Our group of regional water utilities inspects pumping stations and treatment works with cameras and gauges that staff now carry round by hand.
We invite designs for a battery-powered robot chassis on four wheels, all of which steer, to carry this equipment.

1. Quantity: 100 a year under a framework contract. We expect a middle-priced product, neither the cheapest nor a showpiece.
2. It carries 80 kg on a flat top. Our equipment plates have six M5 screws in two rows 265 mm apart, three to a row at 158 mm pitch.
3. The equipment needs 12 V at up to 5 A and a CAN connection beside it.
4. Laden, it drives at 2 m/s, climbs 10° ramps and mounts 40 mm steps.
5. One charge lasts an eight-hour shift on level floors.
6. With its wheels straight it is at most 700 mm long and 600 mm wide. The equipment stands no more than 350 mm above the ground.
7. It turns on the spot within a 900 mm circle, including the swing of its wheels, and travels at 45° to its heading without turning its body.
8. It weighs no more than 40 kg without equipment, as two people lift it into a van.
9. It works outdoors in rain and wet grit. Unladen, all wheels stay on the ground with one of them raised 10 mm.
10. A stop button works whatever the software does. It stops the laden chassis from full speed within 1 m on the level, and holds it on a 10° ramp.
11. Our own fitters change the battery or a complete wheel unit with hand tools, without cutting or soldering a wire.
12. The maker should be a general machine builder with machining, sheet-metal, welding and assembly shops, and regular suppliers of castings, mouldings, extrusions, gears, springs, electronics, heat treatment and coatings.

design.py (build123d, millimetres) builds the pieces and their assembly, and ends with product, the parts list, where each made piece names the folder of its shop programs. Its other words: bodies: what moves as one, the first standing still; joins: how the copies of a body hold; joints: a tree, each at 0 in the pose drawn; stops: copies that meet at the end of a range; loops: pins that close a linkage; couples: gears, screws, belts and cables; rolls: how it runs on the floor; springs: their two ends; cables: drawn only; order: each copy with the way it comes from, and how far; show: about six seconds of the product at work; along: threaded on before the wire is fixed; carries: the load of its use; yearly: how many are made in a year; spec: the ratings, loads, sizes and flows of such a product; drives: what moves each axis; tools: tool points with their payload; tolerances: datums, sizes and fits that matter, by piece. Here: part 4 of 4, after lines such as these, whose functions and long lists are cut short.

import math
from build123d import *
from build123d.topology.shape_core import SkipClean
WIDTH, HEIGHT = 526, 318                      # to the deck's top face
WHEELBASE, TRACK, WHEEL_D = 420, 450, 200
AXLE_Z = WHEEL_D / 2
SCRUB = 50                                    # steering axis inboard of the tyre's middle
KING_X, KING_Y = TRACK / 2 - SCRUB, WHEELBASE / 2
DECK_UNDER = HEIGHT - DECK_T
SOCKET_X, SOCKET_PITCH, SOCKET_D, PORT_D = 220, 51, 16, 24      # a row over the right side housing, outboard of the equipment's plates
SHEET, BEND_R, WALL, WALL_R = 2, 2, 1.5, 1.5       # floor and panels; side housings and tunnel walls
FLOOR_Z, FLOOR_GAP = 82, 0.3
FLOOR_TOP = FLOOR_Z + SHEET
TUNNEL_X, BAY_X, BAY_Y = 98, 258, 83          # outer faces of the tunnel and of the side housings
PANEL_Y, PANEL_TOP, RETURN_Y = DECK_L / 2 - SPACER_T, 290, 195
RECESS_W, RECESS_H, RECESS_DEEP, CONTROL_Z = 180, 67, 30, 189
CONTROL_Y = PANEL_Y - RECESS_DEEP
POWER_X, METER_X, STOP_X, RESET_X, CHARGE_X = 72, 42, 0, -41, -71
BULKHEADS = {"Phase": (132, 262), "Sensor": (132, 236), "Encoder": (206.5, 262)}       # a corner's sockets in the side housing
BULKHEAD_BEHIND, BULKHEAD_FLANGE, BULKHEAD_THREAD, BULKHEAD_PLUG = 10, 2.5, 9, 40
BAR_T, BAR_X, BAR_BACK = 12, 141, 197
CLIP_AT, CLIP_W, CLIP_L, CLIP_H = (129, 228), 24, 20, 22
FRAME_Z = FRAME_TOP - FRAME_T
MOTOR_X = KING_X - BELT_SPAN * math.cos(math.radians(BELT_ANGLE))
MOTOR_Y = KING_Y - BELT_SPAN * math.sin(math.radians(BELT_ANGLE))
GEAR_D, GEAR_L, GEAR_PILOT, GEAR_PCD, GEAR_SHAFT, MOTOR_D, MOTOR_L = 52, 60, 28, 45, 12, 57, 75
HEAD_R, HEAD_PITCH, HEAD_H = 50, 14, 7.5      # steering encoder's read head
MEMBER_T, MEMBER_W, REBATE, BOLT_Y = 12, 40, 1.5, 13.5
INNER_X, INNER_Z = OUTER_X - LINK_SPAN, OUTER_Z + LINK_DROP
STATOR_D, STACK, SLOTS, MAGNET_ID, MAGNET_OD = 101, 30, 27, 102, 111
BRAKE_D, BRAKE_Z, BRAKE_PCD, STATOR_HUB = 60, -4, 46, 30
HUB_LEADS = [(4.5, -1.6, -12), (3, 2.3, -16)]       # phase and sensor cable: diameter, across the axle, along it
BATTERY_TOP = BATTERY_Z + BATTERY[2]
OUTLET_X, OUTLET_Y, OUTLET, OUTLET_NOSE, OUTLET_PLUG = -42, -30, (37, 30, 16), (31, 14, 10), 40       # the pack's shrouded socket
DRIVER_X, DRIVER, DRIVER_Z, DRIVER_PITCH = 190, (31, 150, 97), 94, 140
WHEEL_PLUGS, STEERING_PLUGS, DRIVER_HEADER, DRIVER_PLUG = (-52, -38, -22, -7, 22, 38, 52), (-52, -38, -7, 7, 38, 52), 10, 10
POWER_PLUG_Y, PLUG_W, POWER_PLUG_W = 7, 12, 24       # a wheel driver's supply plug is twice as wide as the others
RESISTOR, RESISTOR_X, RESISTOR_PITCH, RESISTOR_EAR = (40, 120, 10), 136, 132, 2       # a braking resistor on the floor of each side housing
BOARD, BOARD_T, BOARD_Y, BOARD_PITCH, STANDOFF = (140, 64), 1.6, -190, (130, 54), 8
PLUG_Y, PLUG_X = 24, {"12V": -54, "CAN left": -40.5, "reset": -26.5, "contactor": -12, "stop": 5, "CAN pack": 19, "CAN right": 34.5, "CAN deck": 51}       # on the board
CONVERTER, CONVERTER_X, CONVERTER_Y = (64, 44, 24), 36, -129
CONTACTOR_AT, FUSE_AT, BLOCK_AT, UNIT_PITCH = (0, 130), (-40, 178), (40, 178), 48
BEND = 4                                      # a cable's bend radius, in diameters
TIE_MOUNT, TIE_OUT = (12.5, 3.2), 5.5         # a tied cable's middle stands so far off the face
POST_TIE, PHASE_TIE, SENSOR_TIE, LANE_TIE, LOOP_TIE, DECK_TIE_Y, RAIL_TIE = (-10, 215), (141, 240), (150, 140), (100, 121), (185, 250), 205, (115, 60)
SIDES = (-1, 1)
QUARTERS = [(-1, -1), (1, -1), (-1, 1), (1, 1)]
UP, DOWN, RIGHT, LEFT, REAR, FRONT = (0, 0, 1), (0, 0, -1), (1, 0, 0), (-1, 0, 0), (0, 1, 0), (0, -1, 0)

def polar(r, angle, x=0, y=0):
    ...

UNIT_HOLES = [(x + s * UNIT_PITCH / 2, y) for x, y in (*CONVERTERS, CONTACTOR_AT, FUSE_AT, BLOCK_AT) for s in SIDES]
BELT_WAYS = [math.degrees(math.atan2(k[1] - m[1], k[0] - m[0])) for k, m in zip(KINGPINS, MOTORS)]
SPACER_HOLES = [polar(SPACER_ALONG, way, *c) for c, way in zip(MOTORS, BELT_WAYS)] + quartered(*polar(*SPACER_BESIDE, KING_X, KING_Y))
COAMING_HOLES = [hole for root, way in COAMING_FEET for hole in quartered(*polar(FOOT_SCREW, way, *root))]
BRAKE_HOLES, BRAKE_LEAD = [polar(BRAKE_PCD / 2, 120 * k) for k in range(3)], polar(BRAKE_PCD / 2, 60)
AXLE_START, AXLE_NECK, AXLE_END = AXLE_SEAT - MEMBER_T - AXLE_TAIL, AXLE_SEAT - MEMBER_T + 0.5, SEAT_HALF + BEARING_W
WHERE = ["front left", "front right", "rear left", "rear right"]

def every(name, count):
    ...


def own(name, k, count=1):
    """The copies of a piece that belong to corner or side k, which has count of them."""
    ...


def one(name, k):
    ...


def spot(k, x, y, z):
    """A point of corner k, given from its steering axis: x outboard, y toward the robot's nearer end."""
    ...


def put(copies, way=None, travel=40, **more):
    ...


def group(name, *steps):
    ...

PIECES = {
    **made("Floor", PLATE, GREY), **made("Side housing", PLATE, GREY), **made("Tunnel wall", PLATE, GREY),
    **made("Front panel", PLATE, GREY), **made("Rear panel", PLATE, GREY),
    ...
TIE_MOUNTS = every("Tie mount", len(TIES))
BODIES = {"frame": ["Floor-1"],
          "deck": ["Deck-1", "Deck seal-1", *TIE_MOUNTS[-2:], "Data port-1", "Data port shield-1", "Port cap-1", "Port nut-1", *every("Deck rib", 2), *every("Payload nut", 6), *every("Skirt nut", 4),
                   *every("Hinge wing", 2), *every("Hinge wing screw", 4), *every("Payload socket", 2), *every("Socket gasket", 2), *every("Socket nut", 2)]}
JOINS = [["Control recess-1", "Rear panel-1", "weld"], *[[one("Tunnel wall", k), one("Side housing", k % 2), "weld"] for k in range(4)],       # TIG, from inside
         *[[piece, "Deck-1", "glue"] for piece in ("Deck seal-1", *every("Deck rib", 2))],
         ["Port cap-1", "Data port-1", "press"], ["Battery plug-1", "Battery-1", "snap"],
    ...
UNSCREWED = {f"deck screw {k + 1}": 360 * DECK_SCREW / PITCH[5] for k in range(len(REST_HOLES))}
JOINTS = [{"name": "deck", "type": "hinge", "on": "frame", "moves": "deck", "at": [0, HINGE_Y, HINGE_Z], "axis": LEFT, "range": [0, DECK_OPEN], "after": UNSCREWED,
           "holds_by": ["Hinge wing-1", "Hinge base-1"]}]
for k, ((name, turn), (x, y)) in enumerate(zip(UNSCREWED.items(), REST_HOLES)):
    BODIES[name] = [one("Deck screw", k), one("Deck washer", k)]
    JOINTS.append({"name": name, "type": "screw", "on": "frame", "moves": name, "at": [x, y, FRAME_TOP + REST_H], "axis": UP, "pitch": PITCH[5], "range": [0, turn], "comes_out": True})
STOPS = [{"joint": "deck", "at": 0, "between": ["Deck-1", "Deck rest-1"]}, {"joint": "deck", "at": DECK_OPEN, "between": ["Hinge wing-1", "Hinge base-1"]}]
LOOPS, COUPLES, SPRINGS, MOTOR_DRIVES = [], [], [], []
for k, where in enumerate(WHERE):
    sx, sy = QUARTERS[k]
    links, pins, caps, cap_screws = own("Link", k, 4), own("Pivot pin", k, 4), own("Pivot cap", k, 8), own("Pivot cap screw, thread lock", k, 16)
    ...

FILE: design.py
def corner_steps(k):
    """Hub motor, linkage and damper of one corner, built on the bench."""
    (sx, sy), where = QUARTERS[k], WHERE[k]
    out, inward, end = (sx, 0, 0), (-sx, 0, 0), (0, sy, 0)
    rings = list(zip(own("Wheel bearing inner ring", k, 2), own("Wheel bearing outer ring", k, 2)))
    links, pins, caps, screws = own("Link", k, 4), own("Pivot pin", k, 4), own("Pivot cap", k, 8), own("Pivot cap screw, thread lock", k, 16)
    dowels, faces = own("Pivot cap dowel", k, 16), [(0, sx * s, 0) for s in SIDES]
    return [       # the motor's two cables are drawn through the axle before it is potted, and get their plugs after its nut; they have no step of their own
        group(f"{where} stator", put(one("Axle", k)), put(one("Stator key", k), DOWN), put([one(name, k) for name in ("Stator", "Winding", "Wheel encoder board")], out, 60),
              put([one("Wheel brake", k), one("Wheel brake disc", k)], out), put(own("Brake screw, thread lock", k, 3), inward), put(one("Axle potting", k), in_place="poured")),
        group(f"{where} cover", put(one("Hub cover", k)), put(one("Shaft seal", k), out), put(list(rings[1]), out), put(one("Wheel encoder ring", k), out),
              put(one("Hub cover O-ring", k), out)),
        # The stator goes in before the magnets, so that nothing pulls at it while journal and pins find their holes; the magnet ring's seat then guides the ring over it.
        group(f"{where} hub motor", put(one("Hub shell", k)), put(list(rings[0]), inward, 60), put(one("Hub vent", k), out), put(one("Tyre", k), inward, 60),
              put(f"@{where} stator", inward, 70), put(one("Rotor magnet ring", k), inward, 90), put(f"@{where} cover", inward, 60), put(own("Hub cover screw, thread lock", k, 6), inward),
              *[put(one(name, k), inward) for name in ("Axle thrust washer", "Axle washer", "Axle nut, thread lock")]),
        group(f"{where} coil-over", put([one("Damper", k), one("Damper rod", k)]), put(one("Coil spring", k), DOWN, 110), put(one("Preload collar", k), DOWN, 50)),
        group(f"{where} carrier", put(one("Upright", k)), put(one("Shock fork", k), inward), put(own("Fork screw, thread lock", k, 2), out)),
        *[group(f"{where} link {i + 1}", put(link), *[put(own("Link bush", 8 * k + 2 * i + j, 2), faces[j], 20) for j in (0, 1)]) for i, link in enumerate(links)],
        group(f"{where} corner", put(one("Steering bracket", k)), put(one("Kingpin dowel", k), UP), put(one("Inner post", k), inward), put(own("Bracket screw, thread lock", k, 3), inward),
              put(own("Bracket dowel", k, 2), inward), put(one("Stop pin", k), UP), put(TIE_MOUNTS[k], inward),
              put(f"@{where} coil-over", DOWN), put(one("Upper damper bolt", k), FRONT, 50), put(one("Upper damper nut", k), REAR), put(pins[:2], end, 80),
              *[put(f"@{where} link {i + 1}", faces[i % 2]) for i in range(4)],
              put(f"@{where} carrier", out, 50), put(pins[2:], end, 90), put(one("Lower damper bolt", k), FRONT, 60), put(one("Lower damper nut", k), REAR),
              *[put(dowels[2 * i::4] + dowels[2 * i + 1::4], faces[i]) for i in (0, 1)],
              *[put(caps[i::2], faces[i]) for i in (0, 1)], *[put(screws[2 * i::4] + screws[2 * i + 1::4], faces[i]) for i in (0, 1)],
              put(f"@{where} hub motor", DOWN), put(one("Axle cap", k), DOWN), put(own("Axle cap screw, thread lock", k, 2), DOWN),
              put(one("Kingpin", k), UP), put(one("Steering magnet ring", k), UP))]


def side_steps(k):
    """The drivers of one side on their plate, and the battery's stop."""
    out, inward = (SIDES[k], 0, 0), (-SIDES[k], 0, 0)
    return [group(f"drivers {k + 1}", put(one("Driver plate", k)), put(every("Plate nut", 4)[k::2], UP, 10),
                  put([one("Wheel driver", k), one("Wheel driver power plug", k), *own("Wheel driver plug", k, len(WHEEL_PLUGS))], inward),
                  put([one("Steering driver", k), *own("Steering driver plug", k, len(STEERING_PLUGS))], out),
                  put(own("Driver screw", k, 2), out), put(own("Driver nut", k, 2), inward)),
            group(f"battery stop {k + 1}", put(one("Battery stop", k)), put(every("Battery stop nut", 4)[k::2], UP, 10)),
            put(f"@drivers {k + 1}", UP, 60), put(f"@battery stop {k + 1}", UP, 60)]


def housing_steps(k):
    """One side of the body, with the sockets for its two corners."""
    out, inward = (SIDES[k], 0, 0), (-SIDES[k], 0, 0)
    return group(f"side {k + 1}", put(one("Side housing", k)), put(every("Tunnel wall", 4)[k::2], inward),
                 put(TIE_MOUNTS[4 + k:12:2], out), put(TIE_MOUNTS[12 + k:16:2] + TIE_MOUNTS[16:16 + k], inward),
                 *[step for corner, s in zip((k, k + 2), SIDES) for step in (put([one(f"{name} socket", corner) for name in BULKHEADS], (0, s, 0), 20),
                                                                             put([one("Phase socket nut", corner), *every("Bulkhead nut", 8)[corner::4]], (0, -s, 0), 20))])


def belt_steps(k):
    """The belt is laid round the motor's pulley, and both are lowered together while the motor stands slid in. The jack screw then draws the belt to 320 N a span,
    at which a span rings at 250 Hz; the last two screws go in, and all four are tightened and get a wicking thread lock."""
    toward, back = ((*polar(s, BELT_WAYS[k]), 0) for s in (1, -1))
    return [group(f"{WHERE[k]} belt", put(one("Motor pulley", k)), put(one("Pulley set screw, thread lock", k), toward, 15), put(one("Steering belt", k), in_place="wound")),
            put(f"@{WHERE[k]} belt", UP), put(one("Belt jack screw", k), back, 18), put(one("Jack lock nut", k), back, 10), put(own("Motor screw, thread lock", k, 4)[::2], UP)]


ORDER = [
    put("Floor-1"), put(every("Standoff", 4) + every("Strap nut", 2), DOWN, 15), *[put(every("Lip nut", 4)[k::2], (-s, 0, 0), 10) for k, s in enumerate(SIDES)],
    *[step for k, s in enumerate(SIDES) for step in (put(one("Nose mount", k), (0, s, 0), 50), put(own("Nose screw", k, 2), (0, -s, 0)),
                                                     put(one("Nose pad", k), (0, s, 0)), put(own("Pad sleeve", k, 2), (0, s, 0)), put(own("Pad screw", k, 2), (0, s, 0)))],
    put(every("Floor bar", 2), DOWN), put(every("Post", 8), UP), put(every("Floor bar screw, thread lock", 4) + every("Floor screw, thread lock", 4), DOWN),
    put(["Logic converter-1", "Payload converter-1", "Contactor-1", "Fuse box-1", "Distribution block-1", "Controller board-1"], UP, 60),
    put(every("Unit screw", len(UNIT_HOLES)), DOWN), put(every("Board screw", 4), UP), put("Vent-1", DOWN), put("Vent nut-1", UP),
    put(every("Braking resistor", 2), UP), put(every("Resistor screw", 4), DOWN), put(every("Resistor nut", 4), UP),
    *side_steps(0), *side_steps(1), put(every("Plate screw", 4) + every("Battery stop screw", 4), DOWN), put(every("Battery pad", 4), UP),
    group("top frame", put("Top frame-1"), *[put([one("Steering bearing outer ring", k), one("Steering bearing inner ring", k)], DOWN) for k in range(4)],
          put(every("Bearing ring", 4), DOWN), put(every("Bearing ring screw, thread lock", 24), DOWN), put(every("Steering encoder", 4), DOWN), put(every("Encoder screw", 8), DOWN),
          put(every("Motor slide", 4), DOWN), *[put([one("Steering motor", k), one("Steering motor shaft", k)], DOWN) for k in range(4)],
          put(every("Motor screw, thread lock", 16)[1::2], UP),       # two a motor, left loose until its belt is on
          put(every("Deck rest", 4) + every("Deck spacer, thread lock", len(SPACER_HOLES)) + every("Payload spacer, thread lock", 6), UP), put(every("Deck rest screw, thread lock", 8), DOWN)),
    housing_steps(0), housing_steps(1),
    *[put(f"@side {k + 1}", (s, 0, 0), 180) for k, s in enumerate(SIDES)],
    put("@top frame", UP, 180), put(every("Frame screw, thread lock", 8), UP),
    *[step for k, s in enumerate(SIDES) for step in (put(every("Lip screw", 4)[k::2], (s, 0, 0)), put(own("Housing screw", k, 4), (0, s, 0)))],
    group("rear panel", put("Rear panel-1"), put("Control recess-1", FRONT), put(every("Panel nut", 4), FRONT),
          put(["Power button-1", "Power button lens-1"], REAR, 60), put(["Emergency stop button-1", "Stop guard-1"], REAR, 80),
          put(["Reset button-1", "Voltage display-1", "Charging socket-1"], REAR, 70), put(every("Button nut", 2) + every("Display nut", 2), FRONT, 50),
          put(every("Inlet screw", 4), REAR), put(every("Inlet nut", 4), FRONT), put("Charging cap-1", REAR)),
    group("front panel", put("Front panel-1"), put(["Emergency stop button-2", "Stop guard-2"], FRONT, 80), put("Display nut-3", REAR, 50)),
    put("@front panel", FRONT, 90), put("@rear panel", REAR, 90),
    *[put(own("Panel screw", k, 2), (sx, 0, 0)) for k, (sx, sy) in enumerate(QUARTERS)],
    *[put(one("Cable bracket", k), (sx, 0, 0), 150) for k, (sx, sy) in enumerate(QUARTERS)],
    *[{"put": [one("Cable bracket screw", k)], "path": [[0, 0, 12.5], [0, -sy * 25, 0]]} for k, (sx, sy) in enumerate(QUARTERS)],
    *[step for k in range(4) for step in corner_steps(k)],
    *[{"put": [f"@{where} corner"], "path": [[0, 0, -28], [sx * 130, 0, 0]]} for where, (sx, sy) in zip(WHERE, QUARTERS)],
    put(every("Kingpin pulley", 4), UP), put(every("Kingpin screw, thread lock", 16), UP, 60), *[step for k in range(4) for step in belt_steps(k)],
    put(every("Coaming", 2) + every("Mirrored coaming", 2), UP), put(every("Coaming screw", len(COAMING_HOLES)), UP),
    *[put([one(f"{name} plug", k) for name in BULKHEADS], (0, sy, 0), 12) for k, (sx, sy) in enumerate(QUARTERS)],
    put("Battery-1", UP, 230), put(every("Battery pad", 6)[4:], UP), put("Battery strap-1", UP, 230), put(every("Strap screw", 2), UP),
    {"put": ["Battery plug-1"], "path": [[0, 20, 0], [0, 0, 70]]},
    group("deck", put("Deck-1"), put(every("Payload nut", 6), DOWN), put(every("Skirt nut", 4), FRONT, 10), put([*every("Deck rib", 2), "Deck seal-1", *TIE_MOUNTS[-2:]], DOWN),
          put(every("Socket gasket", 2), UP), put(every("Payload socket", 2), UP),
          put(["Data port-1", "Data port shield-1", "Port cap-1"], UP), put(every("Socket nut", 2) + ["Port nut-1"], DOWN), put(every("Hinge wing", 2), REAR), put(every("Hinge wing screw", 4), REAR)),
    put(every("Hinge spacer", 2), REAR), put(every("Hinge base", 2), REAR), put(every("Hinge base screw", 4), REAR),
    put("@deck", UP, 60), *[step for k, s in enumerate(SIDES) for step in (put(one("Hinge pin", k), (s, 0, 0), 70), put(one("Hinge nut", k), (-s, 0, 0), 10))],
    put(every("Deck washer", 8), UP), put(every("Deck screw", 8), UP)]


def laid(body, d, *corners):
    """Cable points on a body along a run of straights, with bends of the full radius where there is room."""
    corners = [Vector(c) for c in corners]
    ways = [(b - a).normalized() for a, b in zip(corners, corners[1:])]
    room = [(b - a).length * (0.95 if k in (0, len(ways) - 1) else 0.49) for k, (a, b) in enumerate(zip(corners, corners[1:]))]
    points = [(corners[0], ways[0])]
    for k, corner in enumerate(corners[1:-1]):
        back = min(BEND * d * math.tan(math.radians(ways[k].get_angle(ways[k + 1])) / 2), room[k], room[k + 1])
        points += [(corner - ways[k] * back, ways[k]), (corner + ways[k + 1] * back, ways[k + 1])]
    return [[body, [round(v, 2) for v in point], [round(v, 3) for v in way]] for point, way in [*points, (corners[-1], ways[-1])]]


def cable(d, through, finish="black rubber"):
    return {"d": d, "finish": finish, "through": through}


def wire(d, *corners, finish="black rubber"):
    return cable(d, laid("frame", d, *corners), finish)


def bridge(d, start, end, z, finish="black rubber"):
    """Up from one terminal, across at z, and down to another."""
    return wire(d, start, (*start[:2], z), (*end[:2], z), end, finish=finish)


def plug(name, along=0):
    return PLUG_X[name] + along, BOARD_Y + PLUG_Y, FLOOR_Z + STANDOFF + BOARD_T


def from_plug(name, z, along=0):
    return plug(name, along), (*plug(name, along)[:2], z)


def terminal(side, y, outer=False, across=0):
    """On a side's wheel driver, or on the outer, steering driver."""
    return side * (DRIVER_X + (1 if outer else -1) * (SHEET + DRIVER[0]) / 2 + across), y, DRIVER_Z + DRIVER[2] + DRIVER_HEADER + DRIVER_PLUG


def down_to(point, z):
    return (*point[:2], z), point


def behind_control(x, depth, up=0):
    """The last run to the back of a control."""
    return (x, RUN_Y, CONTROL_Z + up), (x, CONTROL_Y - depth, CONTROL_Z + up)


def lane(side, k, start, end):
    """A run along a tunnel wall, under the gearmotors and beside the battery; the lanes count from the lowest."""
    return [(side * LANE_X, y, LANES[k]) for y in (start, end)]


def plug_lane(name, side, k, end, along=0):
    return *from_plug(name, LANES[k], along), *lane(side, k, plug(name)[1], end)


def branch(d, side, k, start, riser, z, end, finish="black rubber"):
    """From the distribution block along a lane, up at riser in the side housing, across at z, and down to a driver."""
    x, y = side * riser[0], riser[1]
    return wire(d, (*start, UNIT_TOP), (*start, LANES[k]), *lane(side, k, start[1], 62), (x, y, LANES[k] + 20), (x, y, z), *down_to(end, z), finish=finish)


# Supply rails and what they feed:
#   36 V, 70 A fuse: battery - plug - fuse box - contactor - distribution block, in single cores of 10 mm2. The wheels take 36 A at their rating, the steering 12 A
#       while it moves, the converters 3 A; at their peak 68, 20 and 3 A, which are 91 of the pack's and the contactor's 100.
#   36 V, 30 A fuse, twice: block - two single cores of 6 mm2 - the 45 A plug of a wheel driver (18 A rated, 34 A peak). It runs two hub motors, by a phase cable
#       (3 x 1 mm2, PTFE) through each axle. A motor has 1.1 N m/A and 1.25 ohm: 10 N m take 9 A and 311 W at full speed, and 22 N m take 20 A, of which the driver
#       draws 17 A at most from the bus. The laden 10 degree slope (6 N m, 37 W of loss) can be climbed without end, and 10 N m (103 W) are held for some 10 minutes:
#       the driver reads the winding's thermistor, lowers the current from 120 C and stops at 140 C.
#       A sensor cable beside the phases carries the Hall, encoder and thermistor lines, their 5 V, and the driver's brake output.
#       What the pack refuses when braking goes, from 45.5 V, through each wheel driver's chopper into its 8 ohm resistor: 2 x 259 W, against the 387 W that the
#       motors can return. The pack reports a charge stop by CAN; the controller then keeps to 1 m/s downhill (2 x 55 W), and stops if a resistor's thermal switch opens.
#   36 V, 10 A fuse, twice: block - 2 x 1.5 mm2 - a steering driver. It runs two gearmotors, 3 A rated and 5 A peak, each by one motor and encoder cable;
#       it feeds 5 V to the kingpins' absolute encoders, and reads them. Its relays, fed from its own supply, short both motors' windings whenever its gates are off.
#   36 V, a 2 A fuse at each end: fuse box - the board's precharge relay and 10 ohm - the distribution block. The board reads the voltage there: it closes the contactor
#       only on a charged bus, drops the relay if the bus isn't up in 0.3 s, and refuses a reset if the bus stays up after a stop.
#   36 V, 5 A fuse: fuse box - power button - both converters, the voltage display and the button's lamp, ahead of the contactor, so that the logic stays on in a stop.
#   36 V, 7.5 A fuse: charging socket - fuse box - battery, 5 A. Every minus goes back to the block.
#   12 V, 3 A: logic converter - controller board (1.2 A; 2.9 A while the brakes are lifted, one after the other). 12 V, 5 A, limited and fused: payload converter -
#       the deck's power socket.
#   Stop circuit, 12 V: the two buttons' first NC contacts, in series, feed the coils of contactor and precharge relay (0.3 A), which the board switches once the reset button
#       has armed it. Their second ones, also in series, feed the enable line (0.7 A, with a fuse of its own), which powers the drivers' gates and is the brakes' only supply. Either button,
#       a loss of 12 V, and a broken or earthed wire all leave that line dead, whatever the bus does: the motors are cut, and the brakes fall in with 480 N.
#       The shorted steering motors then keep the braked wheels from swinging round their kingpins.
#   CAN and enable: board - each side's wheel driver - its steering driver. CAN: board - the battery's plug; board - the deck's signal socket - its RJ45 port.
# Cables end on the faces of their terminals and plugs, and the ties through the mounts are left out
RED, OUTLET_Z, UNIT_TOP, TOWER_TOP, CONVERTER_TOP = "#b01c1c plastic", BATTERY_TOP + OUTLET[2] / 2, FLOOR_TOP + 25, FLOOR_TOP + 52, FLOOR_TOP + CONVERTER[2]
LANE_X, LANES, RUN_Y, DRIVER_RUN = TUNNEL_X - WALL - TIE_OUT, (105, 112, 118, 123, 127, 131, 136, 143, 150, 156), 204, 240
CABLES = [
    *[wire(7, (OUTLET_X + 8 * s, OUTLET_Y + OUTLET_PLUG, OUTLET_Z), (OUTLET_X + 8 * s, 30 - 4 * s, OUTLET_Z), (x, 80 - 10 * s, 265), (x, y, 265), (x, y, UNIT_TOP), finish=finish)
      for s, x, y, finish in ((-1, -18, FUSE_AT[1], RED), (1, 18, BLOCK_AT[1], "black rubber"))],
    bridge(7, (-54, FUSE_AT[1], UNIT_TOP), (-8, CONTACTOR_AT[1], TOWER_TOP), 170, RED),
    bridge(7, (8, CONTACTOR_AT[1], TOWER_TOP), (54, BLOCK_AT[1], UNIT_TOP), 170, RED),
    *[branch(6.5, s, 7, (x, 165), (140, 24), DRIVER_RUN + 14, terminal(s, s * POWER_PLUG_Y, True)) for s, x in ((-1, 9), (1, 44))],
    *[branch(4.5, s, 8, (x, 165), (126, 18), DRIVER_RUN - 4, terminal(s, s * POWER_PLUG_Y, across=-5), RED) for s, x in ((-1, 17), (1, 36))],
    *[branch(4.5, s, 9, (x, 165), (118, 18), DRIVER_RUN + 4, terminal(s, s * POWER_PLUG_Y, across=5)) for s, x in ((-1, 23), (1, 30))],
    *[bridge(4, terminal(s, 22), terminal(s, -s * POWER_PLUG_Y, True), 228) for s in SIDES],
    *[bridge(4.5, terminal(s, -s * POWER_PLUG_Y), (s * RESISTOR_X, -POWER_PLUG_Y, FLOOR_TOP + RESISTOR[2]), 228) for s in SIDES],
    wire(3, (-66, 180, UNIT_TOP), (-66, 180, 150), (CHARGE_X - 3, RUN_Y, 170), *behind_control(CHARGE_X - 3, 14), finish=RED),
    wire(3, (36, 188, UNIT_TOP), (36, 188, 140), (14, RUN_Y, 140), (CHARGE_X + 3, RUN_Y, 140), *behind_control(CHARGE_X + 3, 14)),
    wire(3, (-36, 186, UNIT_TOP), (-36, 186, 128), (POWER_X - 3, RUN_Y, 128), *behind_control(POWER_X - 3, 24, -3), finish=RED),
    wire(3, *behind_control(POWER_X + 3, 24, -3)[::-1], (POWER_X + 3, RUN_Y, LANES[3]), (POWER_X + 3, 184, LANES[3]), *lane(1, 3, 168, -120),
         *down_to((56, -120, CONVERTER_TOP), LANES[3]), finish=RED),
    wire(3, (66, 176, UNIT_TOP), (66, 176, LANES[5]), *lane(1, 5, 152, -138), *down_to((56, -138, CONVERTER_TOP), LANES[5])),
    *[bridge(3, (16, y, CONVERTER_TOP), (-16, y, CONVERTER_TOP), LANES[3], finish) for y, finish in ((-120, RED), (-138, "black rubber"))],
    wire(3, (60, 190, UNIT_TOP), (60, 190, 150), (POWER_X + 5, 190, 170), (POWER_X + 5, 190, CONTROL_Z + 2), (POWER_X + 5, CONTROL_Y - 24, CONTROL_Z + 2)),
    wire(3, *behind_control(POWER_X, 24, 4)[::-1], *behind_control(METER_X + 4, 30, 4), finish=RED),
    wire(3, (46, 190, UNIT_TOP), (46, 190, 150), (METER_X - 4, RUN_Y, 166), *behind_control(METER_X - 4, 30)),
    wire(3, *from_plug("12V", LANES[0]), (PLUG_X["12V"], CONVERTER_Y - CONVERTER[1] / 2, LANES[0]), finish=RED),
    wire(3, *plug_lane("reset", -1, 2, 176), (-72, 196, LANES[2]), (RESET_X, 196, LANES[2]), (RESET_X, 196, CONTROL_Z), (RESET_X, CONTROL_Y - 24, CONTROL_Z)),
    wire(2, *plug_lane("contactor", -1, 3, 170, -6), *down_to((-44, 170, UNIT_TOP), LANES[3]), finish=RED),
    wire(2, *plug_lane("contactor", -1, 4, 160, -2), (-6, 160, LANES[4]), *down_to((9, 174, UNIT_TOP), LANES[4]), finish=RED),
    wire(3, *plug_lane("contactor", -1, 5, CONTACTOR_AT[1], 4), (-20, CONTACTOR_AT[1], LANES[5])),
    wire(4, *plug_lane("stop", -1, 6, 155), (STOP_X, 155, LANES[6]), (STOP_X, 155, CONTROL_Z), (STOP_X, CONTROL_Y - 38, CONTROL_Z)),
    wire(4, (STOP_X, BOARD_Y - PLUG_Y, FLOOR_Z + STANDOFF + BOARD_T), (STOP_X, BOARD_Y - PLUG_Y, CONTROL_Z), (STOP_X, 38 - PANEL_Y, CONTROL_Z)),
    wire(3, *plug_lane("CAN pack", 1, 6, -20), (LANE_X, -20, 282), (OUTLET_X, 24, 282), (OUTLET_X, 24, OUTLET_Z), (OUTLET_X, OUTLET_Y + OUTLET_PLUG, OUTLET_Z)),
    *[wire(4, *plug_lane(name, s, k, -72), (s * 125, -22, LANES[k]), (s * 125, -22, DRIVER_RUN), *down_to(terminal(s, -22), DRIVER_RUN))
      for s, name, k in ((-1, "CAN left", 1), (1, "CAN right", 2))]]

# The deck's two cables are tied over the top frame's right rail, pass under a rib, and are tied between the ribs and to the right tunnel wall. Between the last two ties they hang in a loop of 280 mm,
# of which the open deck takes 240; the loop's points stand still here
DECK_RUN, UNDER_RIB, SOCKET_BACK, PORT_BACK, LOOP_Y, LOOP_LOW = DECK_UNDER - TIE_OUT, 280, HEIGHT - 12, HEIGHT - 22, 228, 212
for s, k, y, home in ((-1, 1, LOOP_TIE[0] - 2.5, down_to(plug("CAN deck"), LANES[1])), (1, 0, LOOP_TIE[0] + 2.5, [(CONVERTER_X + CONVERTER[0] / 2, CONVERTER_Y, LANES[0])])):
    x, start, rail = 2.5 * s, (SOCKET_X, 3 if s < 0 else SOCKET_PITCH + 3), RAIL_TIE[1] + 2.5 * s
    CABLES.append(cable(4, laid("deck", 4, (*start, SOCKET_BACK), (*start, UNDER_RIB), (160, rail, UNDER_RIB), (130, rail, DECK_RUN), (88, rail, DECK_RUN), (52, rail, UNDER_RIB), (12 * s, rail, UNDER_RIB), (12 * s, 120, UNDER_RIB), (x, 160, DECK_RUN), (x, DECK_TIE_Y + 6, DECK_RUN))
                        + laid("frame", 4, (x, LOOP_Y + s * 2.5, 292), (x, LOOP_Y + s * 2.5, LOOP_LOW), (55, y, LOOP_LOW), (55, y, 276), (LANE_X, y, 276), *lane(1, k, y, home[0][1]), *home)))
CABLES.append(cable(3, laid("deck", 3, (SOCKET_X, -3, SOCKET_BACK), (SOCKET_X, -3, UNDER_RIB - 6), *down_to((SOCKET_X, -SOCKET_PITCH, PORT_BACK), UNDER_RIB - 6))))

# A wheel's phase cable is tied to the inner post and to the tunnel wall, with 215 mm between the ties, of which full lock takes 190. Its sensor cable curls
# under the upright, round the steering axis, and is tied to the bracket on the floor bar. The loops keep their shape here
LOOP_Z, PHASE_LOW, PLUG_END, SOCKET_END = 70, 160, BAY_Y + BULKHEAD_FLANGE + BULKHEAD_PLUG, BAY_Y - BULKHEAD_BEHIND
for k, where in enumerate(WHERE):
    sx, sy = QUARTERS[k]
    knuckle, carrier, ((px, pz), (hx, hz), (ex, ez)) = f"{where} knuckle", f"{where} upright", BULKHEADS.values()
    post_x, wall_x, low, wall_y = INNER_X - MEMBER_T / 2 - TIE_OUT, TUNNEL_X + TIE_OUT, FLOOR_Z + CLIP_H / 2, PHASE_TIE[0]

    def body_side(*points):
        return [(sx * x, sy * y, z) for x, y, z in points]

    def corner_side(*points):
        return [spot(k, *p) for p in points]

    phases, sensors = ([(SCRUB + z, sx * sy * x, AXLE_Z - 31), (SCRUB + z, sx * sy * x, AXLE_Z), (SCRUB + AXLE_START - out, sx * sy * x, AXLE_Z)]
                       for (_, x, z), out in zip(HUB_LEADS, (6, 13)))
    phases = (laid(carrier, 4.5, *corner_side(*phases, (phases[-1][0] - 8, -8, AXLE_Z + 9)))
              + laid(knuckle, 4.5, *corner_side((post_x, POST_TIE[0], 150), (post_x, POST_TIE[0], 238), (post_x, -38, 238), (post_x, -38, 215)))
              + laid("frame", 4.5, *body_side((KING_X + post_x, KING_Y - 38, 190), (KING_X + post_x, KING_Y - 38, PHASE_LOW), (wall_x, wall_y, PHASE_LOW), (wall_x, wall_y, pz), (px, wall_y, pz), (px, PLUG_END, pz))))
    sensors = (laid(carrier, 3, *corner_side(*sensors, (sensors[-1][0], -9, LOOP_Z), (10, -9, LOOP_Z), (10, 11, LOOP_Z), (-2, 11, LOOP_Z)))
               + laid("frame", 3, *body_side((BAR_X, 220, low), (wall_x, 220, low), (wall_x, *SENSOR_TIE), (wall_x, 118, 165), (wall_x, 118, 212), (hx, 138, 212), (hx, 138, hz), (hx, PLUG_END, hz))))
    lead_x, lead_y = BRAKE_LEAD
    CABLES += [cable(4.5, phases), cable(3, sensors),
               cable(2, laid(carrier, 2, *corner_side(*[(SCRUB + z, sx * sy * lead_x, AXLE_Z + lead_y) for z in (BRAKE_Z, -STACK / 2 - 3.5)]))),
               wire(3, *body_side((KING_X, KING_Y - HEAD_R - 7, FRAME_Z - 4), (KING_X, 138, FRAME_Z - 4), (ex, 138, ez), (ex, PLUG_END, ez))),
               wire(4.5, *body_side((px, SOCKET_END, pz), (px, 52, pz)), *down_to(terminal(sx, sy * 52), pz)),
               wire(3, *body_side((hx, SOCKET_END, hz), (hx, 38, hz)), *down_to(terminal(sx, sy * 38), hz)),
               wire(3, *body_side((ex, SOCKET_END, ez)), *down_to(terminal(sx, sy * 52, True), ez)),
               wire(6, *body_side((*polar(MOTOR_D / 2, -45, MOTOR_X, MOTOR_Y), 215), (92, 88, 215), (92, 58, 215), (118, 38, 255)), *down_to(terminal(sx, sy * 38, True), 255))]

SPIN = round(math.degrees(math.atan2(KING_Y, KING_X)))


def steered(*angles):
    return {f"{where} steering": angle for where, angle in zip(WHERE, angles)}


def sprung(*angles):
    return {f"{where} suspension": angle for where, angle in zip(WHERE, angles)}


product = {
    "name": "Four-wheel-steering robot chassis",
    "yearly": 100,
    "pieces": PIECES, "bodies": BODIES, "joins": JOINS, "joints": JOINTS, "stops": STOPS, "loops": LOOPS, "couples": COUPLES, "springs": SPRINGS,
    "drives": MOTOR_DRIVES, "cables": CABLES, "order": ORDER,
    "rolls": {"along": FRONT, "wheels": [[f"{where} wheel", one("Tyre", k)] for k, where in enumerate(WHERE)]},
    "tools": [{"on": "Deck-1", "at": [0, 0, HEIGHT], "payload_kg": 80}],
    "carries": [{"on": ["Deck-1"], "newtons": 785}],
    "tolerances": {"together": [["Steering bracket", "Inner post"]]},
    "spec": {"size": [WIDTH, WHEELBASE + WHEEL_D, None], "grams": 40000, "use": "vehicle, outdoor",
             "volts": 36, "watts": 90, "run_hours": 8},       # watts is the mean draw on a level floor; the wheel motors alone are rated 800 W
    "show": [{"move": {"roll": 400}, "seconds": 1.5},
             {"move": steered(SPIN, -SPIN, -SPIN, SPIN), "seconds": 1},
             {"move": steered(-45, -45, -45, -45), "seconds": 1},
             {"move": steered(0, 0, 0, 0), "seconds": 0.6},
             {"move": sprung(15, 0, 0, 0), "seconds": 0.4}, {"move": sprung(0, 0, 0, 0), "seconds": 0.4},
             {"move": {"roll": 0}, "seconds": 1},
             {"move": UNSCREWED, "seconds": 0.5}, {"move": {"deck": 80}, "seconds": 1},
             {"move": {"deck": 0}, "seconds": 0.8}, {"move": dict.fromkeys(UNSCREWED, 0), "seconds": 0.5}],
}
